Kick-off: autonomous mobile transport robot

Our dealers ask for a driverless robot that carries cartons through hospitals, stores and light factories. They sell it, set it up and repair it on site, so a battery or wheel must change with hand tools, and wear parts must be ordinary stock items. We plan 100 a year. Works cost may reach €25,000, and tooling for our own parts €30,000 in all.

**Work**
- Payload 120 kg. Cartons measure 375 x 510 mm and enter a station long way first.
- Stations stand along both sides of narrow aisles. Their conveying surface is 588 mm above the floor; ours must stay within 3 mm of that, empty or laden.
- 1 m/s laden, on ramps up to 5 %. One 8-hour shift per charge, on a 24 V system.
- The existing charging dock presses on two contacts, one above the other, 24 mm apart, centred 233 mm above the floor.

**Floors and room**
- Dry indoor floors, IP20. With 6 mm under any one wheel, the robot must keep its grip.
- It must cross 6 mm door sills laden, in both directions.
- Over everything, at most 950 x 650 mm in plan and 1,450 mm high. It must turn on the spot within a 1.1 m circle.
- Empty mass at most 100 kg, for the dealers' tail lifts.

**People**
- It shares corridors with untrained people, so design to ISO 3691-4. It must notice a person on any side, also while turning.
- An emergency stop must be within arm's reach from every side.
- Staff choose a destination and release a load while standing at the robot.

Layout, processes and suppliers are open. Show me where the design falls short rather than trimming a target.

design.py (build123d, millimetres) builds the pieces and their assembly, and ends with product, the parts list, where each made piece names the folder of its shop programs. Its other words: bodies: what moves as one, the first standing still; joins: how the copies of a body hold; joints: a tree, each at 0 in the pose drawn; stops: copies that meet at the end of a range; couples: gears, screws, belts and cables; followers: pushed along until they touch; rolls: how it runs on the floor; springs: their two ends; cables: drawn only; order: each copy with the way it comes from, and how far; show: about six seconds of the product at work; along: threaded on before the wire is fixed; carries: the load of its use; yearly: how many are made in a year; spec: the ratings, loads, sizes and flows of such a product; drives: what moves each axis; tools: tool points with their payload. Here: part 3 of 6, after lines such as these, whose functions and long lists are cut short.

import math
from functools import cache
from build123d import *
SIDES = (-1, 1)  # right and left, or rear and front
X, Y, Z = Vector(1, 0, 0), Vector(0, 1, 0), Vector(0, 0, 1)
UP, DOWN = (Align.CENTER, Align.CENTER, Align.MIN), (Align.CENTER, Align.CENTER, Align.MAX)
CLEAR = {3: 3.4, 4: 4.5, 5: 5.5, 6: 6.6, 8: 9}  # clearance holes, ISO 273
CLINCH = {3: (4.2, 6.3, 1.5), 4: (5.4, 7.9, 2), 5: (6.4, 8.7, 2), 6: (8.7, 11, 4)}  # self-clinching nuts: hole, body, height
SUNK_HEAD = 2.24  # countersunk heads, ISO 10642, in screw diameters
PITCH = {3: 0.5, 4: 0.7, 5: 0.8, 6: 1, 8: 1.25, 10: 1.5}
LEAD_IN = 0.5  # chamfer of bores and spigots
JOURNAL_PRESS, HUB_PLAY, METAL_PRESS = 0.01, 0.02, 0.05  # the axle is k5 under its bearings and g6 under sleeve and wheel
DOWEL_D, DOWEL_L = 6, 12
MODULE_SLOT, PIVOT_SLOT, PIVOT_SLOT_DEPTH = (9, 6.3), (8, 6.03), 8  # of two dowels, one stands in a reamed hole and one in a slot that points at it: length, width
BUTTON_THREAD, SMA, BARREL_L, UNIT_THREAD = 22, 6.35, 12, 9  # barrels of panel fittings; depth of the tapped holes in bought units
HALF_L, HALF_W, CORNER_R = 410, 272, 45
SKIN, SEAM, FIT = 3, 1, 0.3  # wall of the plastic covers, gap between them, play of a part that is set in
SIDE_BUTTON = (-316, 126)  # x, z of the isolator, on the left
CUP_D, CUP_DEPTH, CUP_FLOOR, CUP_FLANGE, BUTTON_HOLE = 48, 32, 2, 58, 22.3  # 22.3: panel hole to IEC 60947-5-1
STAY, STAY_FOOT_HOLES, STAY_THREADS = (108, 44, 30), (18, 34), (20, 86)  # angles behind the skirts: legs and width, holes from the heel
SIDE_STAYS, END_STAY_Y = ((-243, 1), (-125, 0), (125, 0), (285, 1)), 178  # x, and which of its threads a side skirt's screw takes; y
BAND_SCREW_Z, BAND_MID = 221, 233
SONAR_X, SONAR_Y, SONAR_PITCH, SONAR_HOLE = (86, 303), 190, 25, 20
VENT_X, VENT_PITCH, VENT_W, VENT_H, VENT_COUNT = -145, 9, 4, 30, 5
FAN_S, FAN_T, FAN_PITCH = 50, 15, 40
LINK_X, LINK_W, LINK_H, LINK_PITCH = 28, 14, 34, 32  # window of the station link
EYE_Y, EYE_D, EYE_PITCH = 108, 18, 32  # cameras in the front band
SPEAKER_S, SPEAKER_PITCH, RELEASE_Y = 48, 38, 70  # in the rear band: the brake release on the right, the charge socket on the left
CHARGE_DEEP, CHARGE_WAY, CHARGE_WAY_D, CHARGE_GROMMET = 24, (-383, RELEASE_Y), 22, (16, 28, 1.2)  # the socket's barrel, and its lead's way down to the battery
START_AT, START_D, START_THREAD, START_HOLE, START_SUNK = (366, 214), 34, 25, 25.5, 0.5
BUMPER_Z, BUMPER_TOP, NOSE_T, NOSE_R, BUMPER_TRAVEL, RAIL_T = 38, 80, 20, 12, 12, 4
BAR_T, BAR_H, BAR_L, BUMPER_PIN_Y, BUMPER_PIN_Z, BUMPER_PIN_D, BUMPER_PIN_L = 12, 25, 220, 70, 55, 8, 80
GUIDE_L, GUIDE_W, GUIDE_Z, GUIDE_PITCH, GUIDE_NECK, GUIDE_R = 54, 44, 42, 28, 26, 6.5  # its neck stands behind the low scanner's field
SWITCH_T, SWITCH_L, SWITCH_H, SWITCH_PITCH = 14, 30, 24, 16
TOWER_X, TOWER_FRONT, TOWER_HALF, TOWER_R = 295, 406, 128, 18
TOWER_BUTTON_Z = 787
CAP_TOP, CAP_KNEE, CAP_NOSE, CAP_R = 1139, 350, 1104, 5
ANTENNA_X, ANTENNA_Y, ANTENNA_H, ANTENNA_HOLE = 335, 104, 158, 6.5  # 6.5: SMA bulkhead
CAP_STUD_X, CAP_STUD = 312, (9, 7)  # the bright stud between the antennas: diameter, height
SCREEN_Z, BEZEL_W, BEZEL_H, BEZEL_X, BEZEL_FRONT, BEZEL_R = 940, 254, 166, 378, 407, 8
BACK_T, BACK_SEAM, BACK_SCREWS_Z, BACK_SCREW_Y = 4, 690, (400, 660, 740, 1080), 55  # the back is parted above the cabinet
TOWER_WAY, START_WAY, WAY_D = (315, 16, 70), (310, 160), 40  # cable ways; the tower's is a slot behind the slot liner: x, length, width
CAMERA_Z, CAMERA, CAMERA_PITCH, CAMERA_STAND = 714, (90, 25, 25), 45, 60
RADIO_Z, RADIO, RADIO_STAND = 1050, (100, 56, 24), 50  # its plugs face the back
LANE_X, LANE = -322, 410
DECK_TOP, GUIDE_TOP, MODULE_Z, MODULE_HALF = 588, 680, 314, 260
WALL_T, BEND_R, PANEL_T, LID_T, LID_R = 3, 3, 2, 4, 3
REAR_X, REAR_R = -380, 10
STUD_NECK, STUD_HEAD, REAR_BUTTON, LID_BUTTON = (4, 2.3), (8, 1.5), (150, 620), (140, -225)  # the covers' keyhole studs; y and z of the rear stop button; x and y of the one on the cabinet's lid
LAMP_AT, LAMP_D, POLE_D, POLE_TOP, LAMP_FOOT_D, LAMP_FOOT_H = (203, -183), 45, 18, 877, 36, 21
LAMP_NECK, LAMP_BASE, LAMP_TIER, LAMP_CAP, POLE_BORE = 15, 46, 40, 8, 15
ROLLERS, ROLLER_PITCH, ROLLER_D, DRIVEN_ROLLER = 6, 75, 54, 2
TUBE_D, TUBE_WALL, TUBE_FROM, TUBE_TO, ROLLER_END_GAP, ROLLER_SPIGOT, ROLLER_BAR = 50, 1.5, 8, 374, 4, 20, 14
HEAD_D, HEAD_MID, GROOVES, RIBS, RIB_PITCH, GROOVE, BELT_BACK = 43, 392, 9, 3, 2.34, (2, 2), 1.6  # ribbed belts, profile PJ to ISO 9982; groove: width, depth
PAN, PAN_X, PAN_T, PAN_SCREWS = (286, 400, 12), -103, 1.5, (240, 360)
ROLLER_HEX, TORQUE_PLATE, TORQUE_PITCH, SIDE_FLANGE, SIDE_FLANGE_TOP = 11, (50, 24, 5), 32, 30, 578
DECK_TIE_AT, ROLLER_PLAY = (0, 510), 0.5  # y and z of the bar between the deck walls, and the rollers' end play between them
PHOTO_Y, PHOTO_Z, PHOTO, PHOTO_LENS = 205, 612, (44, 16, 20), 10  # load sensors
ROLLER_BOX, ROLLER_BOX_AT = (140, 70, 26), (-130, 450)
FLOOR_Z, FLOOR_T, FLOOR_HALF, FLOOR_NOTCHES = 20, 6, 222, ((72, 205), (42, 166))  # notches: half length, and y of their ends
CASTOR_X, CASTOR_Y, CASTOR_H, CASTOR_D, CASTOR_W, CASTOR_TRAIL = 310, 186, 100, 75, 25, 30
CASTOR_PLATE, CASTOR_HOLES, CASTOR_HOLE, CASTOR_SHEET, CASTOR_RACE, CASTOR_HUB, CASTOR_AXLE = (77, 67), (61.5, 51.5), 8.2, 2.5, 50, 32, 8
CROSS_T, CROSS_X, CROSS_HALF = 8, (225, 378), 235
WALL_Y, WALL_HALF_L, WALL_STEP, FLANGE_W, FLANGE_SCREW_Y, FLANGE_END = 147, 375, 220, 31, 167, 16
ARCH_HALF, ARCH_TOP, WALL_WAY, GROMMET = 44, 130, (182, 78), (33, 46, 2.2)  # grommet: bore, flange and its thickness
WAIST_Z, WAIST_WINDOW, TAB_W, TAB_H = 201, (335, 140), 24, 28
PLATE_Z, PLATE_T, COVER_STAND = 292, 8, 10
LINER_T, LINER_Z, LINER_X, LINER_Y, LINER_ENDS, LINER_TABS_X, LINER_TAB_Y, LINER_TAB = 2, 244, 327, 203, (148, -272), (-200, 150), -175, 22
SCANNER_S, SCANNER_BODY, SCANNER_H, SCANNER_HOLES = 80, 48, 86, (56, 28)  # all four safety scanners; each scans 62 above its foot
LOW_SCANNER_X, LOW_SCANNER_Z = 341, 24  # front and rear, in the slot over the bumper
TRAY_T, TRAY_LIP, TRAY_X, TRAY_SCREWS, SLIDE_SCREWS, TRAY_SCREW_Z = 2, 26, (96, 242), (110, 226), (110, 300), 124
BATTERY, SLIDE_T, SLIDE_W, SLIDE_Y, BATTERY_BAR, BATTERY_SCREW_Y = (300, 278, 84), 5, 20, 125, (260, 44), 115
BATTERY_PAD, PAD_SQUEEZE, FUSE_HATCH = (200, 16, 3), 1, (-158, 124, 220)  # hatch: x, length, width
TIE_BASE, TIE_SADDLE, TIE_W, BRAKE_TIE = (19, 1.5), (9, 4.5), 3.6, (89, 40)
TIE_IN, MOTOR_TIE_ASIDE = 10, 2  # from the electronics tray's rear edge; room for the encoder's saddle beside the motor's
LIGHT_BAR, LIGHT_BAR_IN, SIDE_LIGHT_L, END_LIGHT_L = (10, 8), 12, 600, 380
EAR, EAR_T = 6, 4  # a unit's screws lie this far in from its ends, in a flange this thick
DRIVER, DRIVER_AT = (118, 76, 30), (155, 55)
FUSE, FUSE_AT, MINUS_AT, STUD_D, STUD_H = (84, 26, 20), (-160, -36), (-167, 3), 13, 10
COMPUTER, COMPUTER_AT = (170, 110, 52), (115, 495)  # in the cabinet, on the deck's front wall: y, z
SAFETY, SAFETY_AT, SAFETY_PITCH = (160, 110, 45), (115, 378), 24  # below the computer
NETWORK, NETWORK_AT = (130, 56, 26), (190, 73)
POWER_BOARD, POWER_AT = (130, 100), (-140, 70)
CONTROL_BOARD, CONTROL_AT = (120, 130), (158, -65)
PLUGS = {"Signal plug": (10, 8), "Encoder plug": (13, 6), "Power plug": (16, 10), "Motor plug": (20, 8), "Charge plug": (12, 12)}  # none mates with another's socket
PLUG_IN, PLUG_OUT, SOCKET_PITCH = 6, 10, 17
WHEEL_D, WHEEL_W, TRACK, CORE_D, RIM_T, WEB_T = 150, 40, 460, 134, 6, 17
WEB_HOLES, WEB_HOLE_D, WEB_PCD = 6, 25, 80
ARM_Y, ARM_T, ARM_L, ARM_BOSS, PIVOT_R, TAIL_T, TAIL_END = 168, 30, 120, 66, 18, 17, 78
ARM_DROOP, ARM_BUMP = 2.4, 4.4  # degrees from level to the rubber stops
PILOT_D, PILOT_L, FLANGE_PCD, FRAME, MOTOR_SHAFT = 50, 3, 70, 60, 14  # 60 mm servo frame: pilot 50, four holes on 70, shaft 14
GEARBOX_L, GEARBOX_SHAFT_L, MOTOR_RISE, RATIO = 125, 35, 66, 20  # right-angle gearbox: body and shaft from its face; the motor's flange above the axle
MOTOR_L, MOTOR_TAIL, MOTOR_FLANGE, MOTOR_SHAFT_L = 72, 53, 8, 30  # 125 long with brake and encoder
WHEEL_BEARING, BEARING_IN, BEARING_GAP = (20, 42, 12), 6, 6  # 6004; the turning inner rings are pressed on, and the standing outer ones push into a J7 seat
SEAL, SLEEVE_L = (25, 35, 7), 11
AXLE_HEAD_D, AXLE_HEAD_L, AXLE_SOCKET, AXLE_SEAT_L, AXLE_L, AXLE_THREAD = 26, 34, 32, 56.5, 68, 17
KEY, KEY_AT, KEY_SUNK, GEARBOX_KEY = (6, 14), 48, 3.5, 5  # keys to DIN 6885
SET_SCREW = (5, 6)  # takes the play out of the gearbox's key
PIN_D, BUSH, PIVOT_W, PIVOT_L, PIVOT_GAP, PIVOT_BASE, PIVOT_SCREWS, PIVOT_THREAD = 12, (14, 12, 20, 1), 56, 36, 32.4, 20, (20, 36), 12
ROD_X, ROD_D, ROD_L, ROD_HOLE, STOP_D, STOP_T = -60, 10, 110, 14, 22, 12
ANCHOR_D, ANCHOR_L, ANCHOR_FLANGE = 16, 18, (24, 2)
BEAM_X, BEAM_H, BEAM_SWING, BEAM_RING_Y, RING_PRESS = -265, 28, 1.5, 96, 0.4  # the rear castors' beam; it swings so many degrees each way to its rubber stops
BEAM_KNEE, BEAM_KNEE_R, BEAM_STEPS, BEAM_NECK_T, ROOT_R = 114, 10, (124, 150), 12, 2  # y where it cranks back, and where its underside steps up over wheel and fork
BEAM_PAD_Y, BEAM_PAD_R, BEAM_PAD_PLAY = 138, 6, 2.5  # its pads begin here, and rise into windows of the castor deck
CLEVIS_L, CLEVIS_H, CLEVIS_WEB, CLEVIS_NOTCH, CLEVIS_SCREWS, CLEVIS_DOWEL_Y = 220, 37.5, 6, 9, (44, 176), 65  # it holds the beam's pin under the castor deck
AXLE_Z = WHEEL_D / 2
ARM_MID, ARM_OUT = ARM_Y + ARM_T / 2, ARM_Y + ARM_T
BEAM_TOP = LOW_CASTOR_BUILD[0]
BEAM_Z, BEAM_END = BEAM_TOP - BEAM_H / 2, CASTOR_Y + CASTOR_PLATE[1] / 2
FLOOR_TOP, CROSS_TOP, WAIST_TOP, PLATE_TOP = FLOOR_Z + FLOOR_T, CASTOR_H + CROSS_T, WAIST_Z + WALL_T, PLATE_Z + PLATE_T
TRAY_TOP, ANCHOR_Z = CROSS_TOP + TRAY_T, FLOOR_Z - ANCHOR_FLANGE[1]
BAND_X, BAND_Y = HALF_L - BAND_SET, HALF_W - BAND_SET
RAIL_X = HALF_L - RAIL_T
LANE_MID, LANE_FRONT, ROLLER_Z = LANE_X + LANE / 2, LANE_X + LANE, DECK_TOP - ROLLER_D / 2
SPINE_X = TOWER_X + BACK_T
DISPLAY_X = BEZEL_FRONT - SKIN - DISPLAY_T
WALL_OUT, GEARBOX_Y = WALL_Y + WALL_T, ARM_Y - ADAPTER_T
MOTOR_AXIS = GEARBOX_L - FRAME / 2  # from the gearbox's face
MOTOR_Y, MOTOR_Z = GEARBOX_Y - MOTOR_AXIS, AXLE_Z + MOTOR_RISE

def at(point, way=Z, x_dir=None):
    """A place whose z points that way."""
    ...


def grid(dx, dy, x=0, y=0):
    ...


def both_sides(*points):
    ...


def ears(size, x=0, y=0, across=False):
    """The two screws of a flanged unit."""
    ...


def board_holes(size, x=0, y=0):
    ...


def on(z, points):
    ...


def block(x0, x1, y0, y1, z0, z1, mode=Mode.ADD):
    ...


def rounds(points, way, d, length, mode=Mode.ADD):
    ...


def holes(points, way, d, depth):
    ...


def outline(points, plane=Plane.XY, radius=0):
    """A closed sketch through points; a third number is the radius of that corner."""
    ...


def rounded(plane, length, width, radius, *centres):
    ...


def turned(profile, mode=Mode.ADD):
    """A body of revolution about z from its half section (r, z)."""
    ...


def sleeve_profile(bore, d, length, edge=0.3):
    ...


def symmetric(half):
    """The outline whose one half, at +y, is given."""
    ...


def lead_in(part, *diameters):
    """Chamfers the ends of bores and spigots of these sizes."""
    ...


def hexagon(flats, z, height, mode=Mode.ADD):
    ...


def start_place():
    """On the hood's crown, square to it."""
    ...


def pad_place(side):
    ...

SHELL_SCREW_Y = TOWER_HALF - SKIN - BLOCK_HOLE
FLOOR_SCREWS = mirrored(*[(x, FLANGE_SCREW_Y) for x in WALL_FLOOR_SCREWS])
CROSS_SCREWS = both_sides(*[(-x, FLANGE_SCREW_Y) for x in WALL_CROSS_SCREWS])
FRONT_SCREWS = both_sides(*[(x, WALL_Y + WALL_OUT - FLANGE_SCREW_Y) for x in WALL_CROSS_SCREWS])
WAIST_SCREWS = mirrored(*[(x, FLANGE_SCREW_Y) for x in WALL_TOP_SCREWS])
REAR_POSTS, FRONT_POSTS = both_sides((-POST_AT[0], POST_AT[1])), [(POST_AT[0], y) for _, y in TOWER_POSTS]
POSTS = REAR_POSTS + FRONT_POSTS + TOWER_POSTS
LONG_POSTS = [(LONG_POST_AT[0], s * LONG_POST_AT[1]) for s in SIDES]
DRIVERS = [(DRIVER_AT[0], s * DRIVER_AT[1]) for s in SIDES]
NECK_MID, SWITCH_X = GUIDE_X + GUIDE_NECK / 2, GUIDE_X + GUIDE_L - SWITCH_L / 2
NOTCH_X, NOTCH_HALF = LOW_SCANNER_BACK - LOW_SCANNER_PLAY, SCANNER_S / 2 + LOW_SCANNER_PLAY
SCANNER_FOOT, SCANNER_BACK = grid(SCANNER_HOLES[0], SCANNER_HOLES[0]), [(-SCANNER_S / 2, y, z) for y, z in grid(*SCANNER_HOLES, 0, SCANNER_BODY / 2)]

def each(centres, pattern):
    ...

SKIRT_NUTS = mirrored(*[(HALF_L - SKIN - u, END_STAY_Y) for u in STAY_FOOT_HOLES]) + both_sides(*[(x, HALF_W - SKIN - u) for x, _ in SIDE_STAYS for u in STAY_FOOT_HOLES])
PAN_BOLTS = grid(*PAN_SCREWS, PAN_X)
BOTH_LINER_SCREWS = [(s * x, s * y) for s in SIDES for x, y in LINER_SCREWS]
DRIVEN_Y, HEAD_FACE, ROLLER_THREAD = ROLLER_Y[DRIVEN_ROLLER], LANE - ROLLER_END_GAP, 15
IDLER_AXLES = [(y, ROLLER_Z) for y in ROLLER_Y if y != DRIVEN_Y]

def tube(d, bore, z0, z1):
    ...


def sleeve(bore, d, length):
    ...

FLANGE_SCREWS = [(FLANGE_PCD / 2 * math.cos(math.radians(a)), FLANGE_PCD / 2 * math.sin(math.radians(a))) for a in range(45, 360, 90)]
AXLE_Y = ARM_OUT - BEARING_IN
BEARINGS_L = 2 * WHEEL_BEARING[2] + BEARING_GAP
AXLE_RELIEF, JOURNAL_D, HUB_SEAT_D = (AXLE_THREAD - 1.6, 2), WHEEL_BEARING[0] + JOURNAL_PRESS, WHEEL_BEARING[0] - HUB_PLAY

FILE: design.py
def make_wheel_axle():
    """Its head takes the gearbox's keyed shaft; z = 0 is the head's shoulder."""
    c, head, journal, seat, thread, relief = LEAD_IN, AXLE_HEAD_D / 2, JOURNAL_D / 2, HUB_SEAT_D / 2, AXLE_THREAD / 2, AXLE_RELIEF[0] / 2
    end, floor, socket = -AXLE_HEAD_L, AXLE_SOCKET - AXLE_HEAD_L, MOTOR_SHAFT / 2
    with BuildPart() as axle:
        turned([(0, floor + 0.6 * socket), (socket, floor), (socket, end + c), (socket + c, end), (head - c, end), (head, end + c), (head, 0), (journal, 0), (journal, BEARINGS_L),
                (seat, BEARINGS_L), (seat, AXLE_SEAT_L - c), (seat - c, AXLE_SEAT_L), (relief, AXLE_SEAT_L), (relief, AXLE_SEAT_L + AXLE_RELIEF[1]), (thread, AXLE_SEAT_L + AXLE_RELIEF[1]), (thread, AXLE_L - 1), (thread - 1, AXLE_L), (0, AXLE_L)])
        with BuildSketch(Plane((WHEEL_BEARING[0] / 2 - KEY_SUNK, 0, KEY_AT), Z, X)):
            SlotOverall(KEY[1], KEY[0])
        extrude(amount=KEY[0], mode=Mode.SUBTRACT)
        with BuildSketch(Plane((0, 0, end), Z, X)):
            SlotOverall(2 * (AXLE_SOCKET - 1), GEARBOX_KEY)
        extrude(amount=head, mode=Mode.SUBTRACT)
        holes([(0, head, ARM_MID - AXLE_Y)], -Y, SET_SCREW[0], head)
    return axle.part


SPACER_SIZE, SLEEVE_SIZE = (WHEEL_BEARING[0] + 0.1, SEAL[0], BEARING_GAP), (WHEEL_BEARING[0], SEAL[0], SLEEVE_L)


def make_bearing_spacer():
    return sleeve(*SPACER_SIZE)


def make_seal_sleeve():
    return sleeve(*SLEEVE_SIZE)


WEB_HOLES_AT = [(WEB_PCD / 2 * math.cos(2 * math.pi * k / WEB_HOLES), WEB_PCD / 2 * math.sin(2 * math.pi * k / WEB_HOLES)) for k in range(WEB_HOLES)]
HUB_KEYWAY = WHEEL_BEARING[0] / 2 + 2.8


def make_wheel_core():
    """A cup that reaches over the bearing housing, so that the tread runs close to the outer bearing; z = 0 is its middle."""
    c, half, r, bore, web = LEAD_IN, WHEEL_W / 2, CORE_D / 2, WHEEL_BEARING[0] / 2, WHEEL_W / 2 - WEB_T
    with BuildPart() as core:
        turned([(r, -half), (r, half), (bore + c, half), (bore, half - c), (bore, web + c), (bore + c, web), (r - RIM_T, web), (r - RIM_T, c - half), (r - RIM_T + c, -half)])
        holes(on(web, WEB_HOLES_AT), Z, WEB_HOLE_D, WEB_T)
        block(0, HUB_KEYWAY, -KEY[0] / 2, KEY[0] / 2, web, half, Mode.SUBTRACT)
    return core.part


def make_wheel_tread():
    with BuildPart() as tread:
        turned([(CORE_D / 2, WHEEL_W / 2), (WHEEL_D / 2 - 0.4, WHEEL_W / 2, 4), (WHEEL_D / 2, 0), (WHEEL_D / 2 - 0.4, -WHEEL_W / 2, 4), (CORE_D / 2, -WHEEL_W / 2)])
    return tread.part


def anchor_profile():
    """z = 0 is the flange's outer face."""
    c, r, flange_r, t = LEAD_IN, (ANCHOR_D + METAL_PRESS) / 2, ANCHOR_FLANGE[0] / 2, ANCHOR_FLANGE[1]
    neck, seat = r - c, t + FLOOR_T  # above the plate it is turned clear of the hole
    return [(ROD_D / 2, ANCHOR_L), (neck - c, ANCHOR_L), (neck, ANCHOR_L - c), (neck, seat + c), (r, seat), (r, t), (flange_r, t), (flange_r, c), (flange_r - c, 0), (ROD_D / 2, 0)]


def make_rod_anchor():
    """A knurled steel nut, pressed into the floor plate from below; its flange takes the pull on the rocker's stop, and its length sets the droop."""
    with BuildPart() as anchor:
        turned(anchor_profile())
    return anchor.part


def make_stop_ring():
    """Rubber; it grips the rod, below or above the arm's tail, or is pressed into a pocket of the castor beam."""
    return tube(STOP_D, ROD_D - RING_PRESS, 0, STOP_T)


# ======== Rear castor beam
# The body stands on three pins, the beam's and the rockers' two, so all six wheels keep their load on a warped floor.
# Beam and clevis have their origin in the middle of the pin, which lies along x.
BEAM_CASTOR_X, CLEVIS_TOP = -CASTOR_X - BEAM_X, CASTOR_H - BEAM_Z
RING_SEAT = CLEVIS_TOP - CLEVIS_WEB - STOP_T - (BEAM_RING_Y + STOP_D / 2) * math.tan(math.radians(BEAM_SWING))
BEAM_RINGS, BEAM_THREADS = both_sides((0, BEAM_RING_Y)), each(both_sides((BEAM_CASTOR_X, CASTOR_Y)), grid(*CASTOR_HOLES))


def beam_plan():
    front, rear = BEAM_CASTOR_X + CASTOR_PLATE[0] / 2, BEAM_CASTOR_X - CASTOR_PLATE[0] / 2
    pad = [(front, BEAM_END), (rear, BEAM_END), (rear, BEAM_END - CASTOR_PLATE[1])]
    return outline(symmetric([(ARM_T / 2, BEAM_KNEE, BEAM_KNEE_R), (front, BEAM_PAD_Y, BEAM_KNEE_R), *pad, (-ARM_T / 2, BEAM_KNEE, BEAM_KNEE_R)]), radius=BEAM_PAD_R)


def make_castor_beam():
    """Its ends crank back and up, so that the castors swivel freely under them."""
    top, neck, (inner, outer) = BEAM_H / 2, BEAM_H / 2 - BEAM_NECK_T, BEAM_STEPS
    half = [(-top, inner), (neck, inner, ROOT_R), (neck, outer), (top, outer, ROOT_R), (top, BEAM_END), (CLEVIS_TOP, BEAM_END), (CLEVIS_TOP, BEAM_PAD_Y), (top, BEAM_PAD_Y, ROOT_R)]
    with BuildPart() as beam:
        extrude(beam_plan(), CLEVIS_TOP, both=True)
        extrude(outline(symmetric(half), Plane((0, 0, 0), Z, X)), BEAM_END, both=True, mode=Mode.INTERSECT)
        holes([(-ARM_T / 2, 0, 0)], X, BUSH[0], ARM_T)
        lead_in(beam, BUSH[0])
        holes(on(RING_SEAT, BEAM_RINGS), Z, STOP_D - RING_PRESS, STOP_T)
        holes(on(top, BEAM_THREADS), Z, 6, CLEVIS_TOP - top)
    return beam.part


def clevis_slot():
    with BuildSketch(Plane.XY.offset(CLEVIS_TOP)) as slot:
        with Locations((0, CLEVIS_DOWEL_Y)):
            SlotOverall(*MODULE_SLOT, rotation=90)
    return slot.sketch


def make_beam_clevis():
    """A channel, open below; its web is the beam's stop. The notch in its middle passes the foot of the scanner's bracket."""
    low, notch = CLEVIS_TOP - CLEVIS_H, CLEVIS_TOP - CLEVIS_NOTCH
    half = [(low, CLEVIS_L / 2), (CLEVIS_TOP, CLEVIS_L / 2), (CLEVIS_TOP, NOTCH_HALF), (notch, NOTCH_HALF, ROOT_R)]
    with BuildPart() as clevis:
        extrude(outline(symmetric(half), Plane((0, 0, 0), Z, X)), PIVOT_W / 2, both=True)
        holes([(-PIVOT_W / 2, 0, 0)], X, PIN_D, PIVOT_W)
        holes([(0, -CLEVIS_DOWEL_Y, CLEVIS_TOP)], -Z, DOWEL_D, CLEVIS_H)
        extrude(clevis_slot(), -CLEVIS_H, mode=Mode.SUBTRACT)
        lead_in(clevis, PIN_D, DOWEL_D)
        block(-PIVOT_GAP / 2, PIVOT_GAP / 2, -CLEVIS_L, CLEVIS_L, low, CLEVIS_TOP - CLEVIS_WEB, Mode.SUBTRACT)
        holes(on(low, grid(*CLEVIS_SCREWS)), Z, CLEAR[5], CLEVIS_H)
    return clevis.part


# ======== Bought drive units
def frame_flange(z0, z1, plane=Plane.XY):
    extrude(rounded(plane.offset(z0), FRAME, FRAME, 5), z1 - z0)


def octagon(flats, z0, z1):
    with BuildSketch(Plane.XY.offset(z0)) as section:
        RegularPolygon(flats / 2, 8, major_radius=False, rotation=22.5)
    extrude(section.sketch, z1 - z0)


def shaft_key(tip, length):
    with BuildSketch(Plane((0, 0, tip - 3 - length / 2), Z, X)) as key:
        SlotOverall(length, GEARBOX_KEY)
    extrude(key.sketch, MOTOR_SHAFT / 2 + 2)


GEARBOX_END, INPUT_SEAT = 14, (40, 16, 36)  # the input's bearings: diameter, and depths under the motor's flange
MOTOR_THREADS = [(x, MOTOR_RISE, z - MOTOR_AXIS) for x, z in FLANGE_SCREWS]


def make_gearbox_housing():
    """z = 0 is its output face, and y is up: a bevel head behind the planetary stages stands the motor upright."""
    head, seat = (0, 0, -MOTOR_AXIS), (0, MOTOR_RISE, -MOTOR_AXIS)
    with BuildPart() as housing:
        frame_flange(-GEARBOX_END, 0)
        frame_flange(-GEARBOX_L, FRAME - GEARBOX_L)
        frame_flange(-GEARBOX_END, 0, Plane(seat, X, Y))
        rounds([head], Z, FRAME - 1, MOTOR_AXIS)
        rounds([head], Y, FRAME - 1, MOTOR_RISE)
        rounds([(0, 0, 0)], Z, PILOT_D, PILOT_L)
        turned([(0, PILOT_L), (10.05, PILOT_L), (10.05, -8), (22, -8), (22, 8 - GEARBOX_L), (0, 8 - GEARBOX_L)], Mode.SUBTRACT)
        holes([head], Y, 25.1, MOTOR_RISE)
        holes([Vector(seat) - Y * (INPUT_SEAT[1] - 0.1)], -Y, INPUT_SEAT[0] + 1, INPUT_SEAT[2] - INPUT_SEAT[1] + 0.2)
        holes([seat], -Y, PILOT_D, PILOT_L + 1)
        holes(on(0, FLANGE_SCREWS), -Z, 5, GEARBOX_END)
        holes(MOTOR_THREADS, -Y, 5, GEARBOX_END)
    return housing.part


def make_gearbox_output():
    tip, end = GEARBOX_SHAFT_L, 13 - MOTOR_AXIS
    with BuildPart() as output:
        turned([(0, end), (21.5, end), (21.5, -8.1), (10, -8.1), (10, PILOT_L + 1), (MOTOR_SHAFT / 2, PILOT_L + 1), (MOTOR_SHAFT / 2, tip - LEAD_IN), (MOTOR_SHAFT / 2 - LEAD_IN, tip), (0, tip)])
        shaft_key(tip, 25)
    return output.part


def make_gearbox_input():
    """z = 0 is the motor's flange."""
    floor, (d, z0, z1) = MOTOR_SHAFT_L + 2, INPUT_SEAT
    with BuildPart() as pinion:
        turned([(0, floor), (MOTOR_SHAFT / 2, floor), (MOTOR_SHAFT / 2, 5), (12.5, 5), (12.5, z0), (d / 2, z0), (d / 2, z1), (12.5, z1), (12.5, MOTOR_RISE - 5), (0, MOTOR_RISE - 5)])
        block(0, MOTOR_SHAFT / 2 + 2.3, -GEARBOX_KEY / 2, GEARBOX_KEY / 2, 0, floor, Mode.SUBTRACT)
    return pinion.part


MOTOR_OUTLETS = {use: (FRAME / 2 + 6, 0, -z) for use, z in (("motor", MOTOR_L - 12), ("brake", MOTOR_L + 14), ("encoder", MOTOR_L + MOTOR_TAIL - 12))}
BRAKE_L, ENCODER_L = 32, 14


def make_motor_stator():
    """z = 0 is its flange."""
    with BuildPart() as stator:
        frame_flange(-MOTOR_FLANGE, 0)
        octagon(FRAME - 2, -MOTOR_L, 0)
        rounds([(0, 0, 0)], Z, PILOT_D, PILOT_L)
        rounds([MOTOR_OUTLETS["motor"]], -X, 14, 8)
        turned([(0, PILOT_L), (7.05, PILOT_L), (7.05, -10), (15.5, -10), (15.5, 8 - MOTOR_L), (4.05, 8 - MOTOR_L), (4.05, -MOTOR_L), (0, -MOTOR_L)], Mode.SUBTRACT)
        holes(on(0, FLANGE_SCREWS), -Z, CLEAR[5], MOTOR_FLANGE)
    return stator.part


def make_motor_rotor():
    tip, core, tail = MOTOR_SHAFT_L, 8.1 - MOTOR_L, 6 - MOTOR_L - MOTOR_TAIL
    with BuildPart() as rotor:
        turned([(0, tip), (MOTOR_SHAFT / 2, tip), (MOTOR_SHAFT / 2, -10.1), (15, -10.1), (15, core), (4, core), (4, tail), (0, tail)])
        shaft_key(tip, 20)
    return rotor.part


def make_motor_brake():
    return tube(48, 8.4, -MOTOR_L - BRAKE_L, -MOTOR_L)


def make_motor_encoder():
    return tube(36, 8.4, -MOTOR_L - BRAKE_L - ENCODER_L, -MOTOR_L - BRAKE_L)


def make_motor_cover():
    with BuildPart() as cover:
        octagon(FRAME - 2, -MOTOR_L - MOTOR_TAIL, -MOTOR_L)
        rounds([MOTOR_OUTLETS["brake"], MOTOR_OUTLETS["encoder"]], -X, 12, 8)
        holes([(0, 0, -MOTOR_L)], -Z, FRAME - 7, MOTOR_TAIL - 2)
    return cover.part


def vee(z, width, depth):
    """A groove's flanks in the head, as (r, z); they include 40 degrees."""
    r, root = HEAD_D / 2, width / 2 - depth * math.tan(math.radians(20))
    return [(r, z - width / 2), (r - depth, z - root), (r - depth, z + root), (r, z + width / 2)]


def make_roller_shell():
    """What turns of the motor roller or an idler: tube, lagging and ribbed head."""
    r, hub, bore = ROLLER_D / 2, ROLLER_BAR / 2 + 0.05, TUBE_D / 2 - TUBE_WALL
    grooves = [p for k in range(GROOVES) for p in vee(HEAD_MID + (k - (GROOVES - 1) / 2) * RIB_PITCH, *GROOVE)]
    with BuildPart() as shell:
        turned([(hub, ROLLER_END_GAP), (TUBE_D / 2, ROLLER_END_GAP), (TUBE_D / 2, TUBE_FROM), (r, TUBE_FROM), (r, TUBE_TO), (HEAD_D / 2, TUBE_TO), *grooves, (HEAD_D / 2, HEAD_FACE), (hub, HEAD_FACE),
                (hub, TUBE_TO - ROLLER_SPIGOT), (bore, TUBE_TO - ROLLER_SPIGOT), (bore, TUBE_FROM + ROLLER_SPIGOT), (hub, TUBE_FROM + ROLLER_SPIGOT)])
    return shell.part


ROLLER_STUB, IDLER_STUB = 14, 8


def make_idler_axle():
    """Its hexagon ends are sprung, so that it snaps in and out between the walls."""
    with BuildPart() as axle:
        rounds([(0, 0, 0)], Z, ROLLER_BAR, LANE - ROLLER_PLAY)
        hexagon(ROLLER_HEX, -IDLER_STUB, LANE + 2 * IDLER_STUB)
    return axle.part


def make_motor_roller_stator():
    """The fixed axle, with motor and gearbox on it."""
    with BuildPart() as stator:
        rounds([(0, 0, 0)], Z, ROLLER_BAR, LANE - ROLLER_PLAY)
        rounds([(0, 0, TUBE_TO - ROLLER_SPIGOT - 0.1)], -Z, 44, 190)
        rounds([(0, 0, TUBE_FROM + ROLLER_SPIGOT + 0.1)], Z, 24, 8)
        hexagon(ROLLER_HEX, LANE - ROLLER_PLAY, ROLLER_STUB + ROLLER_PLAY)
        holes([(0, 0, 0)], Z, 8, ROLLER_THREAD)
    return stator.part


def make_ribbed_belt():
    half, back = RIBS * RIB_PITCH / 2, HEAD_D / 2 + BELT_BACK
    ribs = [p for k in range(RIBS) for p in vee((k - (RIBS - 1) / 2) * RIB_PITCH, GROOVE[0], GROOVE[1] - 0.2)]
    section = [(HEAD_D / 2, -half), *ribs, (HEAD_D / 2, half), (back, half), (back, -half)]
    with BuildPart() as belt:
        for s in SIDES:
            end = outline(section, Plane((s * ROLLER_PITCH / 2, 0, 0), -s * Y, -s * X))
            revolve(end, Axis((s * ROLLER_PITCH / 2, 0, 0), Z), 180)
            extrude(end, ROLLER_PITCH, dir=-s * X)
    return belt.part


# The castor hangs from z = 0 and trails toward -x.
def castor_hub(build):
    return Vector(-CASTOR_TRAIL, 0, CASTOR_D / 2 - build[0])


def make_castor_plate(build):
    floor = 2 * CASTOR_SHEET + build[1]
    with BuildPart() as plate:
        extrude(rounded(Plane.XY, *CASTOR_PLATE, 2.5 * CASTOR_SHEET), -CASTOR_SHEET)
        holes(on(0, grid(*CASTOR_HOLES)), -Z, CASTOR_HOLE, CASTOR_SHEET)
        with Locations(at((0, 0, -CASTOR_SHEET), -Z)):  # upper ball race
            Cone(0.36 * CASTOR_RACE, 0.46 * CASTOR_RACE, 0.45 * build[1], align=UP)
        with Locations((0, 0, -floor / 2 - 0.2)):  # king pin, riveted under the fork
            Cylinder(CASTOR_AXLE / 2 + 1, floor + 0.4 - CASTOR_SHEET)
        with Locations(at((0, 0, -floor - 0.2), -Z)):
            Cone(0.8 * CASTOR_AXLE + 1, 0.6 * CASTOR_AXLE, 0.3 * CASTOR_AXLE, align=UP)
        Cylinder(0.8 * CASTOR_AXLE, CASTOR_SHEET, mode=Mode.SUBTRACT)
    return plate.part


def make_castor_fork(build):
    race, race_h, half = CASTOR_RACE, build[1], CASTOR_HUB / 2 + CASTOR_SHEET
    crown, hub = -CASTOR_SHEET - race_h, castor_hub(build)
    with BuildPart() as fork:
        with BuildSketch(Plane.YZ):  # bent sheet: a crown and two legs
            with Locations((0, crown - CASTOR_H)):
                RectangleRounded(2 * half, 2 * CASTOR_H, 2.5 * CASTOR_SHEET)
                RectangleRounded(CASTOR_HUB, 2 * CASTOR_H - 2 * CASTOR_SHEET, 1.5 * CASTOR_SHEET, mode=Mode.SUBTRACT)
        extrude(amount=2 * CASTOR_D, both=True)
        with BuildSketch(Plane.XZ):
            with Locations((hub.X, hub.Z)):
                Circle(1.3 * CASTOR_AXLE)
            with Locations((0, crown - race_h / 2)):
                Rectangle(race, race_h)
            make_hull()
        extrude(amount=CASTOR_D, both=True, mode=Mode.INTERSECT)
        with Locations((0, 0, crown)):  # lower ball race
            Cone(race / 2, 0.46 * race, 0.5 * race_h, align=UP)
            Cylinder(CASTOR_AXLE / 2 + 1.1, 3 * race_h, mode=Mode.SUBTRACT)
        with Locations(at(hub, Y)):
            Cylinder(CASTOR_AXLE / 2, 2 * half + 1.6 * CASTOR_AXLE)
        for s in SIDES:  # bolt head and nut
            with BuildSketch(Plane(hub + Y * s * half, X, s * Y)):
                RegularPolygon(0.8 * CASTOR_AXLE, 6, major_radius=False)
            extrude(amount=0.65 * CASTOR_AXLE)
    return fork.part


def make_castor_wheel(build):
    hub = castor_hub(build)
    with BuildPart() as wheel:
        with Locations(at(hub, Y)):
            Cylinder(CASTOR_D / 2, CASTOR_W)
        fillet(wheel.edges().filter_by(GeomType.CIRCLE), 0.16 * CASTOR_W)
        with Locations(*[at(hub + Y * s * CASTOR_W / 2, Y) for s in SIDES]):
            Cylinder(0.38 * CASTOR_D, 0.06 * CASTOR_W, mode=Mode.SUBTRACT)
            Cylinder(0.33 * CASTOR_D, 0.6 * CASTOR_W, mode=Mode.SUBTRACT)
        with Locations(at(hub, Y)):
            Cylinder(0.9 * CASTOR_AXLE + 2, CASTOR_HUB - 0.4)
            Cylinder(CASTOR_AXLE / 2 + 0.1, 2 * CASTOR_HUB, mode=Mode.SUBTRACT)
    return wheel.part


# ======== Bought electrics unless they stand in a cover
def plug_section(size, plane=Plane.XY):
    """One cut corner keys it."""
    a, b = size[0] / 2, size[1] / 2
    return outline([(-a, -b), (a, -b), (a, b - 2), (a - 2, b), (-a, b)], plane)


def make_plug(size):
    with BuildPart() as plug:
        extrude(plug_section(size), -PLUG_IN)
        chamfer(plug.edges().group_by(Axis.Z)[0], LEAD_IN)
        extrude(rounded(Plane.XY, size[0] + 2, size[1] + 2, 1.5), PLUG_OUT)
    return plug.part


def socket_field(size, count, rows, pitch=SOCKET_PITCH):
    """Numbered signal sockets in rows on a unit's top."""
    columns = math.ceil(count / rows)
    return {k: ("Signal plug", ((k // rows - (columns - 1) / 2) * pitch, (k % rows - (rows - 1) / 2) * pitch, size[2])) for k in range(count)}


def named_sockets(z, *ports):
    return {use: (f"{kind} plug", (x, y, z)) for use, kind, x, y in ports}


# unit: its sockets, each with its kind of plug and its place
SOCKETS = {"Computer": socket_field(COMPUTER, 8, 1),
           "Safety controller": socket_field(SAFETY, 25, 5, SAFETY_PITCH),
           "Network switch": socket_field(NETWORK, 6, 1),
           "Motor driver": named_sockets(DRIVER[2], ("supply", "Power", -28, 18), ("motor", "Motor", -28, -18), ("encoder", "Encoder", -2, 0), ("encoder out", "Signal", 30, 0),
                                         ("torque off", "Signal", 30, -20), ("CAN", "Signal", 30, 20), ("logic", "Signal", 8, -20)),
           "Roller controller": socket_field(ROLLER_BOX, 6, 1),
           "Radio": socket_field(RADIO, 3, 1),
           "Battery": named_sockets(BATTERY[0], ("main", "Power", 22, -100), ("dock", "Charge", 22, 100), ("charger", "Charge", -4, -100), ("CAN", "Signal", -4, 100))}


def sockets(name):
    for kind, point in SOCKETS[name].values():
        extrude(plug_section(PLUGS[kind], Plane(point)), -PLUG_IN - 1, mode=Mode.SUBTRACT)


def case(size, ear=EAR_T, hole=CLEAR[4]):
    """A box with a screw ear at each end."""
    length, width, height = size
    extrude(rounded(Plane.XY, length, width, 2), ear)
    extrude(rounded(Plane.XY, length - 4 * EAR, width, 3), height)
    holes(on(0, ears(size)), Z, hole, ear)


def make_unit(name, size, fins=0, **flange_sizes):
    with BuildPart() as unit:
        case(size, **flange_sizes)
        sockets(name)
        for k in range(fins):
            for s in SIDES:
                y = s * (size[1] / 2 - 5 - 7 * k)
                block(-size[0] / 2, size[0] / 2, y - 2, y + 2, size[2] - 12, size[2], Mode.SUBTRACT)
    return unit.part


def studs(size):
    """The two main terminals of a contactor, fuse holder or minus block."""
    return [(s * (size[0] / 2 - 2 * EAR - 9), 0, size[2]) for s in SIDES]


def make_stud_unit(size):
    with BuildPart() as unit:
        case(size)
        rounds(studs(size), Z, STUD_D, STUD_H)
    return unit.part


def make_battery():
    """z runs to the rear, where its grip and its sockets are; x is up."""
    length, width, height = BATTERY
    with BuildPart() as battery:
        extrude(rounded(Plane.YZ.offset(-height / 2), width, length, 6, (0, length / 2)), height)
        sockets("Battery")
        block(0, 26, -50, 50, length - 20, length, Mode.SUBTRACT)  # grip
    return battery.part


def make_tag_unit(size):
    """The precharge resistor or its relay, with two terminals on top."""
    with BuildPart() as unit:
        case(size)
        rounds([(s * size[0] / 4, 0, size[2]) for s in SIDES], Z, 4, 4)
    return unit.part


def make_charge_socket():
    with BuildPart() as socket:
        turned([(0, -CHARGE_DEEP), (START_THREAD / 2, -CHARGE_DEEP), (START_THREAD / 2, 0), (START_D / 2 - 1, 0), (START_D / 2 - 1, 2.5, 1), (9.5, 2.5), (9.5, -12), (0, -12)])
        with Locations((0, 0, -12)):
            with PolarLocations(4.5, 3):
                Cylinder(1.2, 9, align=UP)
    return socket.part


def make_scanner_body():
    """It looks along x, and is screwed on by its foot or by its back."""
    with BuildPart() as body:
        extrude(rounded(Plane.XY, SCANNER_S, SCANNER_S, 6), SCANNER_BODY)
        holes(on(0, SCANNER_FOOT), Z, 4, UNIT_THREAD)
        holes(SCANNER_BACK, X, 4, UNIT_THREAD)
    return body.part


def make_scanner_head():
    with BuildPart() as head:
        turned([(0, SCANNER_BODY), (SCANNER_S / 2 - 4, SCANNER_BODY), (SCANNER_S / 2 - 10, SCANNER_H, 4), (0, SCANNER_H)])
    return head.part


SONAR_D, SONAR_DEEP, EYE_DEEP, LINK_DEEP, SPEAKER_DEEP = 16, 18, 21, 17, 25  # from the band's outer face, where z = 0


def make_sonar():
    with BuildPart() as sonar:
        extrude(rounded(Plane.XY.offset(-SONAR_DEEP), SONAR_PITCH + 20, 20, 4), SONAR_DEEP - SKIN - 2)
        rounds([(s * SONAR_PITCH / 2, 0, 0.5) for s in SIDES], -Z, SONAR_D, 8)
    return sonar.part


def make_sonar_sleeve():
    r, bore = SONAR_HOLE / 2, SONAR_D / 2 - 0.3
    with BuildPart() as grommet:
        turned([(bore, 1), (r + 0.8, 1, 0.6), (r + 0.8, 0), (r, 0), (r, -SKIN), (r + 0.8, -SKIN), (r, -SKIN - 2), (bore, -SKIN - 2)])
    return grommet.part


def cable_bush(hole, size):
    bore, d, lip, r = size[0] / 2, size[1] / 2, size[2], hole / 2
    with BuildPart() as grommet:
        turned([(bore, lip, 0.8), (d, lip, 0.8), (d, 0), (r, 0), (r, -WALL_T), (r + 0.8, -WALL_T), (r - 0.5, -WALL_T - lip), (bore, -WALL_T - lip, 0.8)])
    return grommet.part


def make_wall_grommet():
    return cable_bush(WAY_D, GROMMET)


def make_charge_grommet():
    return cable_bush(CHARGE_WAY_D, CHARGE_GROMMET)


def make_cable_tie(d):
    """A tie on its adhesive saddle, drawn tight round a cable that runs along x."""
    start = [(-TIE_W / 2, 0, TIE_SADDLE[1] + d / 2)]
    with BuildPart() as tie:
        for size, height in (TIE_BASE, TIE_SADDLE):
            extrude(rounded(Plane.XY, size, size, 2), height)
        rounds(start, X, d + 2.2, TIE_W)
        holes([Vector(start[0]) - X * TIE_SADDLE[0]], X, d + 0.1, 3 * TIE_SADDLE[0])
    return tie.part


def make_battery_pad():
    with BuildPart() as pad:
        Box(*BATTERY_PAD, align=UP)
    return pad.part


def band_unit(length, width, deep, screws):
    extrude(rounded(Plane.XY.offset(-SKIN), length, width, 3), SKIN - deep)
    holes(on(-SKIN, screws), -Z, 3, UNIT_THREAD)


EYE_SCREWS, LINK_SCREWS = ([(0, s * pitch / 2) for s in SIDES] for pitch in (EYE_PITCH, LINK_PITCH))
SPEAKER_SCREWS = grid(SPEAKER_PITCH, SPEAKER_PITCH)


def make_band_camera():
    with BuildPart() as camera:
        band_unit(24, EYE_PITCH + 8, EYE_DEEP, EYE_SCREWS)
        turned([(0, -SKIN), (EYE_D / 2 - FIT, -SKIN), (EYE_D / 2 - FIT, 0), (EYE_D / 2 - 3, 0), (3, -1.5), (0, -1)])
    return camera.part


def make_station_link():
    with BuildPart() as link:
        band_unit(LINK_H + 10, LINK_PITCH + 10, LINK_DEEP, LINK_SCREWS)
        extrude(rounded(Plane.XY, LINK_H - 2 * FIT, LINK_W - 2 * FIT, 3), -SKIN)
    return link.part


def make_speaker():
    with BuildPart() as speaker:
        band_unit(SPEAKER_S, SPEAKER_S, SPEAKER_DEEP, SPEAKER_SCREWS)
        turned([(0, -SKIN), (SPEAKER_S / 2 - 5, -SKIN), (6, -SKIN - 7), (0, -SKIN - 5)], Mode.SUBTRACT)
    return speaker.part


def make_fan_frame():
    with BuildPart() as frame:
        extrude(rounded(Plane.XY, FAN_S, FAN_S, 4), FAN_T)
        holes([(0, 0, 0)], Z, FAN_S - 3, FAN_T)
        holes(on(0, grid(FAN_PITCH, FAN_PITCH)), Z, 4.3, FAN_T)
        rounds([(0, 0, 0)], Z, FAN_S / 2, 2)
        block(1 - FAN_S / 2, FAN_S / 2 - 1, -2, 2, 0, 2)
    return frame.part


def make_fan_rotor():
    with BuildPart() as rotor:
        rounds([(0, 0, 2)], Z, FAN_S / 2, FAN_T - 3)
        with PolarLocations(FAN_S / 3, 7):
            with Locations(Location((0, 0, FAN_T / 2 + 0.5), (40, 0, 0))):
                Box(FAN_S / 5 + 1, 12, 0.8)
    return rotor.part


def make_light_bar(length):
    with BuildPart() as bar:
        Box(length, *LIGHT_BAR, align=DOWN)
    return bar.part


def make_depth_camera():
    with BuildPart() as camera:
        extrude(rounded(Plane.XY, *CAMERA[:2], 11), CAMERA[2])
        holes([(s * CAMERA_PITCH / 2, 0, 0) for s in SIDES], Z, 4, UNIT_THREAD)
        holes([(x, 0, CAMERA[2]) for x in (-25, 0, 25)], -Z, 9, 1.5)
    return camera.part


def make_photo_sensor():
    with BuildPart() as sensor:
        case(PHOTO, WALL_T, CLEAR[3])
        rounds([(0, 0, 0)], -Z, PHOTO_LENS, WALL_T - 0.5)
    return sensor.part


SWITCH_NECK, PLUNGER_D, PLUNGER_IN = 12, 6, 4


def make_limit_switch():
    """Its origin is its middle; the plunger leaves along z."""
    with BuildPart() as switch:
        Box(SWITCH_H, SWITCH_T, SWITCH_L)
        rounds([(0, 0, SWITCH_L / 2)], Z, 11, SWITCH_NECK)
        holes([(0, 0, SWITCH_L / 2 + SWITCH_NECK)], -Z, PLUNGER_D + 0.1, PLUNGER_IN + BUMPER_TRAVEL + 1)
        holes([(0, -SWITCH_T / 2, s * SWITCH_PITCH / 2) for s in SIDES], Y, 3.2, SWITCH_T)
    return switch.part


def make_switch_plunger():
    tip, foot = RAIL_X - BAR_T - SWITCH_X, SWITCH_L / 2 + SWITCH_NECK - PLUNGER_IN
    with BuildPart() as plunger:
        turned([(0, foot), (PLUNGER_D / 2, foot), (PLUNGER_D / 2, tip, 2), (0, tip)])
    return plunger.part


# 22 mm panel switches: the collar seats on z = 0
COLLAR_D, COLLAR_H, STOP_HEAD, STOP_RISE, STOP_TRAVEL, STEM_D, CONTACTS_DEEP = 29.5, 11, (40, 19), 39, 5, 18, 47
SWITCH_BARREL, FIXING_RING, LOCK, COUPLING_H, CONTACTS_BLOCK, KNOB_STEM = 13, (BUTTON_THREAD, 29, 6), (15, 4), 6, (10, 38), 13


def make_switch_body(stem):
    """stem: how deep the moving part reaches into it."""
    with BuildPart() as body:
        turned([(0, -SWITCH_BARREL), (BUTTON_THREAD / 2, -SWITCH_BARREL), (BUTTON_THREAD / 2, 0), (COLLAR_D / 2, 0), (COLLAR_D / 2, COLLAR_H, 1.2), (0, COLLAR_H)])
        holes([(0, 0, COLLAR_H)], -Z, STEM_D + 0.3, stem)
    return body.part

def make_stop_head():
    r, under, foot = STOP_HEAD[0] / 2, STOP_RISE - STOP_HEAD[1], COLLAR_H - 0.8
    with BuildPart() as head:
        turned([(0, foot), (STEM_D / 2, foot), (STEM_D / 2, under), (r, under, 1.5), (r, STOP_RISE, STOP_HEAD[1] / 2), (0, STOP_RISE)])
        rounds([(0, 0, STOP_RISE)], Z, *LOCK)  # the lock that releases it
        with Locations((0, 0, STOP_RISE + LOCK[1])):
            Box(2, 0.55 * LOCK[0], 6, mode=Mode.SUBTRACT)
    return head.part


def make_stop_contacts():
    """Two contact blocks on the coupling, each with a wire entry and a sunk screw at both ends."""
    (width, length), top = CONTACTS_BLOCK, -SWITCH_BARREL - COUPLING_H
    with BuildPart() as contacts:
        extrude(rounded(Plane.XY.offset(top), COLLAR_D, COLLAR_D, 2), COUPLING_H)
        with Locations(*[(s * width / 2, 0, top) for s in SIDES]):
            Box(width - 0.3, length, CONTACTS_DEEP + top, align=DOWN)
        with Locations(*on(8 - CONTACTS_DEEP, grid(width, length))):
            Box(4.5, 12, 4.5, mode=Mode.SUBTRACT)
        holes(on(-CONTACTS_DEEP, grid(width, length - 10)), Z, 6.5, 3)
        rounds(on(1 - CONTACTS_DEEP, grid(width, length - 10)), Z, 5.5, 2.4)
        with Locations(*on(1 - CONTACTS_DEEP, grid(width, length - 10))):
            Box(5.5, 1, 1.6, mode=Mode.SUBTRACT)
    return contacts.part


def make_isolator_knob():
    with BuildPart() as knob:
        turned([(0, COLLAR_H - KNOB_STEM), (STEM_D / 2, COLLAR_H - KNOB_STEM), (STEM_D / 2, COLLAR_H + 0.2), (COLLAR_D / 2, COLLAR_H + 0.2), (COLLAR_D / 2, COLLAR_H + 6, 2), (0, COLLAR_H + 6)])
        extrude(rounded(Plane.XY.offset(COLLAR_H + 4), 9, COLLAR_D + 4, 4), 18)
    return knob.part


def make_isolator_contacts():
    with BuildPart() as contacts:
        extrude(rounded(Plane.XY.offset(-SWITCH_BARREL), COLLAR_D, COLLAR_D, 2), -COUPLING_H)
        block(-19, 19, -15, 15, -CONTACTS_DEEP, -SWITCH_BARREL - COUPLING_H)
    return contacts.part


# ======== Standard parts
BUTTON_HEADS = {3: (5.7, 1.65, 2), 4: (7.6, 2.2, 2.5), 5: (9.5, 2.75, 3), 6: (10.5, 3.3, 4), 8: (14, 4.4, 5)}  # ISO 7380: head, height, key
CAP_HEADS = {5: (8.5, 5, 4), 8: (13, 8, 6)}  # ISO 4762


@cache
def make_screw(standard):
    kind, size = standard.split(" M")
    d, length = map(int, size.split("x"))
    r = d / 2
    head, height, key = (CAP_HEADS if kind == "ISO4762" else BUTTON_HEADS)[d]
    crown = {"ISO7380": [(r, 0), (head / 2, 0), (head / 2, 0.15 * height), (0.75 * head / 2, 0.7 * height), (0.62 * key, height), (0, height)],
             "ISO4762": [(r, 0), (head / 2, 0), (head / 2, height - 0.1 * d), (head / 2 - 0.1 * d, height), (0, height)],
             "ISO10642": [(r, r - SUNK_HEAD * r), (SUNK_HEAD * r, 0), (0, 0)]}[kind]
    with BuildPart() as screw:
        turned([(0, -length), (r - 0.6 * PITCH[d], -length), (r, 0.6 * PITCH[d] - length), *crown])
        hexagon(key, crown[-1][1], -0.6 * height, Mode.SUBTRACT)
    return screw.part


def make_set_screw():
    d, length = SET_SCREW
    with BuildPart() as screw:
        turned([(0, -length), (d / 2 - 0.6, -length), (d / 2, 0.6 - length), (d / 2, 0), (0, 0)])
        hexagon(d / 2, 0, -2.3, Mode.SUBTRACT)
    return screw.part


def make_keyhole_stud():
    """z = 0 is the sheet's face."""
    shank, (neck, gap), (head, height) = CLINCH[4][0] / 2, STUD_NECK, STUD_HEAD
    with BuildPart() as stud:
        turned([(0, -WALL_T), (shank, -WALL_T), (shank, 0), (neck / 2, 0), (neck / 2, gap), (head / 2, gap, 0.5), (head / 2, gap + height, 0.5), (0, gap + height)])
    return stud.part


def make_flange_bolt():
    """M6 x 10, DIN 6921."""
    with BuildPart() as bolt:
        turned([(0, -10), (2.4, -10), (3, -9.4), (3, 0), (7.1, 0), (7.1, 1.1), (4.9, 2), (0, 2)])
        hexagon(10, 1, 5.6)
    return bolt.part


def make_shoulder_screw():
    """z = 0 is the end of its shoulder."""
    r, top = BUMPER_PIN_D / 2, BUMPER_PIN_L + 5.5
    with BuildPart() as screw:
        turned([(0, -11), (2.4, -11), (3, -10.4), (3, -2.6), (2.3, -2.6), (2.3, 0), (r, 0), (r, BUMPER_PIN_L), (6.5, BUMPER_PIN_L), (6.5, top - 0.5), (6, top), (0, top)])
        hexagon(4, top, -3.3, Mode.SUBTRACT)
    return screw.part


@cache
def make_nut(d, flats, height):
    with BuildPart() as nut:
        hexagon(flats, 0, height)
        holes([(0, 0, 0)], Z, d, height)
    return nut.part


def make_nyloc_nut(d):
    flats, body, height = {4: (7, 3.2, 5), 10: (16, 8.4, 11.4)}[d]
    with BuildPart() as nut:
        hexagon(flats, 0, body)
        turned([(0, body), (0.47 * flats, body), (0.47 * flats, height, 0.1 * d), (0, height)])
        holes([(0, 0, 0)], Z, d, height)
    return nut.part


ROD_NUT, ROD_WASHER, AXLE_NUT = 8.4, 2, (28, 8.6)


def make_axle_nut():
    with BuildPart() as nut:
        turned(sleeve_profile(AXLE_THREAD, *AXLE_NUT))
        with PolarLocations(AXLE_NUT[0] / 2, 4):
            Box(4, 4, AXLE_NUT[1], align=UP, mode=Mode.SUBTRACT)
    return nut.part


@cache
def make_clinch_nut(d):
    shank, body, height = CLINCH[d]
    with BuildPart() as nut:
        turned([(d / 2, -0.9), (shank / 2, -0.9), (shank / 2, 0), (body / 2, 0), (body / 2, height), (d / 2, height)])
    return nut.part


STANDOFFS = {3: (5.5, 6), 4: (7, 8)}  # across flats; stud, and depth of the thread


@cache
def make_standoff(d, length):
    flats, stud = STANDOFFS[d]
    with BuildPart() as standoff:
        hexagon(flats, 0, length)
        rounds([(0, 0, 0)], -Z, d, stud)
        holes([(0, 0, length)], -Z, d, stud)
    return standoff.part


@cache
def make_pin(d, length, align=UP):
    with BuildPart() as pin:
        Cylinder(d / 2, length, align=align)
        lead_in(pin, d)
    return pin.part


def make_key():
    with BuildPart() as key:
        with BuildSketch():
            SlotOverall(KEY[1], KEY[0])
        extrude(amount=KEY[0])
    return key.part


def make_bush():
    d, length, flange_d, t = BUSH
    with BuildPart() as bush:
        turned([(PIN_D / 2, t - length), (d / 2 - LEAD_IN, t - length), (d / 2, t - length + 0.8), (d / 2, 0), (flange_d / 2, 0), (flange_d / 2, t), (PIN_D / 2, t)])
    return bush.part


def make_shaft_seal():
    """Its air side lies on z = 0."""
    r, outer, w = SEAL[0] / 2, SEAL[1] / 2, SEAL[2]
    with BuildPart() as seal:
        turned([(r + 1.5, 0), (outer - 0.4, 0), (outer, 0.7), (outer, w - 0.7), (outer - 0.4, w), (outer - 1.3, w), (outer - 1.3, 2), (r + 2.2, 2), (r + 2.2, w - 0.4), (r + 1.4, w - 0.4), (r, w - 2), (r + 1.3, 2)])
    return seal.part


def make_circlip(groove, t, width, gap):
    """width is positive on a shaft and negative in a bore."""
    with BuildPart() as clip:
        add(tube(*sorted((groove, groove + 2 * width), reverse=True), 0, t))
        lugs = [(s * (gap / 2 + abs(width) / 2), -groove / 2 - 0.75 * width, 0) for s in SIDES]
        rounds(lugs, Z, 1.3 * abs(width), t)
        holes(lugs, Z, 0.6 * abs(width), t)
        block(-gap / 2, gap / 2, -groove, 0, 0, t, Mode.SUBTRACT)
    return clip.part


def bearing_rings(size):
    """A ball bearing as its inner and its outer ring."""
    bore, d, width = size
    split = bore + 0.32 * (d - bore)
    return sleeve(bore, split, width), sleeve(split + 0.6, d, width)


# ======== Where every copy stands. Right mostly comes before left, and in ENDS front before rear.
HERE, TURN, FLIP = Pos(0, 0, 0), Rot(0, 0, 180), Rot(180, 0, 0)
ENDS = [HERE, TURN]


def within(frames, *places):
    return [frame * place for frame in frames for place in places]


def facing(way, points, x_dir=None):
    return [at(p, way, x_dir) for p in points]


def upright(z, points):
    return [Pos(x, y, z) for x, y in points]


def hanging(z, points):
    return facing(-Z, on(z, points))


def axle(y, x=0):
    return [at((x, s * y, AXLE_Z), s * Y, X) for s in SIDES]


def forward(x, points):
    return facing(X, [(x, y, z) for y, z in points], Y)


def backward(x, points):
    return facing(-X, [(x, y, z) for y, z in points], Y)


def band_ends(ys, ends=(1, -1)):
    return [at((end * BAND_X, y, BAND_MID), end * X, Z) for end in ends for y in ys]


def band_sides(xs):
    return [at((x, s * BAND_Y, BAND_MID), s * Y, Z) for s in SIDES for x in xs]


BAR_X = RAIL_X - BAR_T
MOTORS = facing(-Z, [(0, s * MOTOR_Y, MOTOR_Z) for s in SIDES], X)
DRIVER_PLACES = within(upright(FLOOR_TOP, DRIVERS), TURN)
CASTORS = upright(BEAM_TOP, both_sides((-CASTOR_X, CASTOR_Y))) + upright(CASTOR_H, both_sides((CASTOR_X, CASTOR_Y)))
BEAM, BEAM_PIN = [Pos(BEAM_X, 0, BEAM_Z)], forward(BEAM_X, [(0, BEAM_Z)])
BUMPER_PINS = [(s * BUMPER_PIN_Y, BUMPER_PIN_Z) for s in SIDES]
SWITCH_Y = BUMPER_PIN_Y + GUIDE_W / 2 + SWITCH_T / 2
SWITCHES = within(ENDS, *[at((SWITCH_X, s * SWITCH_Y, BUMPER_PIN_Z), X, Z) for s in SIDES])
LOW_SCANNERS = within(ENDS, Pos(LOW_SCANNER_X, 0, LOW_SCANNER_Z))
SONARS = band_ends((-SONAR_Y, SONAR_Y)) + band_sides(SONAR_X)
EYES, LINKS, SPEAKERS = band_ends((-EYE_Y, EYE_Y), (1,)), band_sides((LINK_X,)), band_ends((0,), (-1,))
CHARGE_SOCKETS = band_ends((RELEASE_Y,), (-1,))
FANS, CONTACT_BLOCKS = [at((VENT_X, BAND_Y - SKIN, BAND_MID), -Y, X)], forward(BAND_X - SKIN - WALL_T, [(0, BAND_MID)])
TOUCH_BUTTONS, PADS = [start_place(), *band_ends((-RELEASE_Y,), (-1,))], [pad_place(s) for s in SIDES]
CUPS = forward(TOWER_FRONT - SKIN, [(0, TOWER_BUTTON_Z)]) + [at((SIDE_BUTTON[0], HALF_W - SKIN, SIDE_BUTTON[1]), Y, X)]
CUP_SWITCHES = within(CUPS, Pos(0, 0, SKIN - CUP_DEPTH))
LID_STOP, REAR_STOP = upright(GUIDE_TOP, [LID_BUTTON]), backward(REAR_X, [REAR_BUTTON])
STOP_BUTTONS = within(CUP_SWITCHES[:1] + LID_STOP + REAR_STOP, Rot(0, 0, 90))
SWITCH_PLATES = [Pos(SIDE_BUTTON[0], 0, 0)]
STAYS = [at((x, s * (HALF_W - SKIN), WAIST_Z), -s * Y, -Z) for s in SIDES for x, _ in SIDE_STAYS] + within(ENDS, *[at((HALF_L - SKIN, s * END_STAY_Y, WAIST_Z), -X, -Z) for s in SIDES])
SHELL_BLOCKS = [at((SPINE_X, s * SHELL_SCREW_Y, z), -X, -s * Y) for s in SIDES for z in BACK_SCREWS_Z]
ANTENNAS, SCREEN = upright(CAP_TOP, [(ANTENNA_X, s * ANTENNA_Y) for s in SIDES]), forward(DISPLAY_X, [(0, SCREEN_Z)])
CAP_STUDS = upright(CAP_TOP, [(CAP_STUD_X, 0)])
IDLERS, DRIVEN = forward(LANE_X, IDLER_AXLES), forward(LANE_X, [(DRIVEN_Y, ROLLER_Z)])
BOARD_POSTS = upright(FLOOR_TOP, board_holes(POWER_BOARD, *POWER_AT)) + upright(TRAY_TOP, board_holes(CONTROL_BOARD, *CONTROL_AT))
BATTERY_BAR_AT = [at((-CROSS_X[1], 0, CASTOR_H + CROSS_T / 2), -X, -Y)]
SLIDES = upright(TRAY_TOP, [(0, s * SLIDE_Y) for s in SIDES]) + [at((0, s * (WALL_Y - TRAY_T), TRAY_SCREW_Z), -s * Y, X) for s in SIDES]
ANCHOR_TOP = ANCHOR_Z + ANCHOR_L
DROOP_Z = ANCHOR_TOP + ROD_NUT + ROD_WASHER
BUMP_Z = AXLE_Z + TAIL_T / 2 + (ARM_L - ROD_X + STOP_D / 2) * math.tan(math.radians(ARM_BUMP))
TIER_Z = POLE_TOP + LAMP_NECK + LAMP_BASE


def ties(port, aside=0):
    """In line with that socket of each driver, and right under the electronics tray's rear edge, so that they hold the flexing leads off it."""
    return facing(-Z, [(TRAY_X[0] + TIE_IN, (place * Pos(SOCKETS["Motor driver"][port][1])).position.Y + aside, CROSS_TOP) for place in DRIVER_PLACES], X)


WALL_NUTS = upright(FLOOR_TOP + WALL_T, FLOOR_SCREWS) + upright(CROSS_TOP + WALL_T, CROSS_SCREWS) + hanging(CASTOR_H - WALL_T, FRONT_SCREWS)

PLACES = {
    # chassis
    "Castor deck": [TURN],
    "Wall nut": sorted(WALL_NUTS, key=lambda place: place.position.Y),
    "Waist nut": hanging(WAIST_Z - WALL_T, sorted(WAIST_SCREWS, key=lambda p: p[1])),
    "Slide nut": [at((-x, s * WALL_OUT, TRAY_SCREW_Z), s * Y) for s in SIDES for x in SLIDE_SCREWS],
    "Wall grommet": [at((end * WALL_WAY[0], s * WALL_OUT, WALL_WAY[1]), s * Y) for s in SIDES for end in SIDES],
    "Charge grommet": [Pos(*CHARGE_WAY, WAIST_TOP)],
    "Skirt nut": upright(WAIST_TOP, SKIRT_NUTS),
    "Skirt stay": STAYS,
    "Stay screw": within(STAYS, *facing(X, [(WALL_T, 0, u) for u in STAY_FOOT_HOLES])),
    "Floor screw": hanging(FLOOR_Z, FLOOR_SCREWS),
    "Deck screw": hanging(CASTOR_H, CROSS_SCREWS) + upright(CROSS_TOP, FRONT_SCREWS),
    "Waist screw": upright(WAIST_TOP, WAIST_SCREWS),
    "Post": upright(CROSS_TOP, POSTS),
    "Long post": upright(FLOOR_TOP, LONG_POSTS),
    "Post foot screw": hanging(CASTOR_H, POSTS) + hanging(FLOOR_Z, LONG_POSTS),
    "Post head screw": upright(PLATE_TOP, REAR_POSTS + FRONT_POSTS + LONG_POSTS),
    "Pan screw": upright(PLATE_TOP + PAN_T, PAN_BOLTS),
    "Slot liner": ENDS,
    "Liner screw": hanging(PLATE_Z - LINER_T, BOTH_LINER_SCREWS),
    **dict.fromkeys(("Low castor plate", "Low castor fork", "Low castor wheel"), CASTORS[:2]),
    **dict.fromkeys(("Castor plate", "Castor fork", "Castor wheel"), CASTORS[2:]),
    "Castor screw": within(CASTORS, *hanging(-CASTOR_SHEET, grid(*CASTOR_HOLES))),
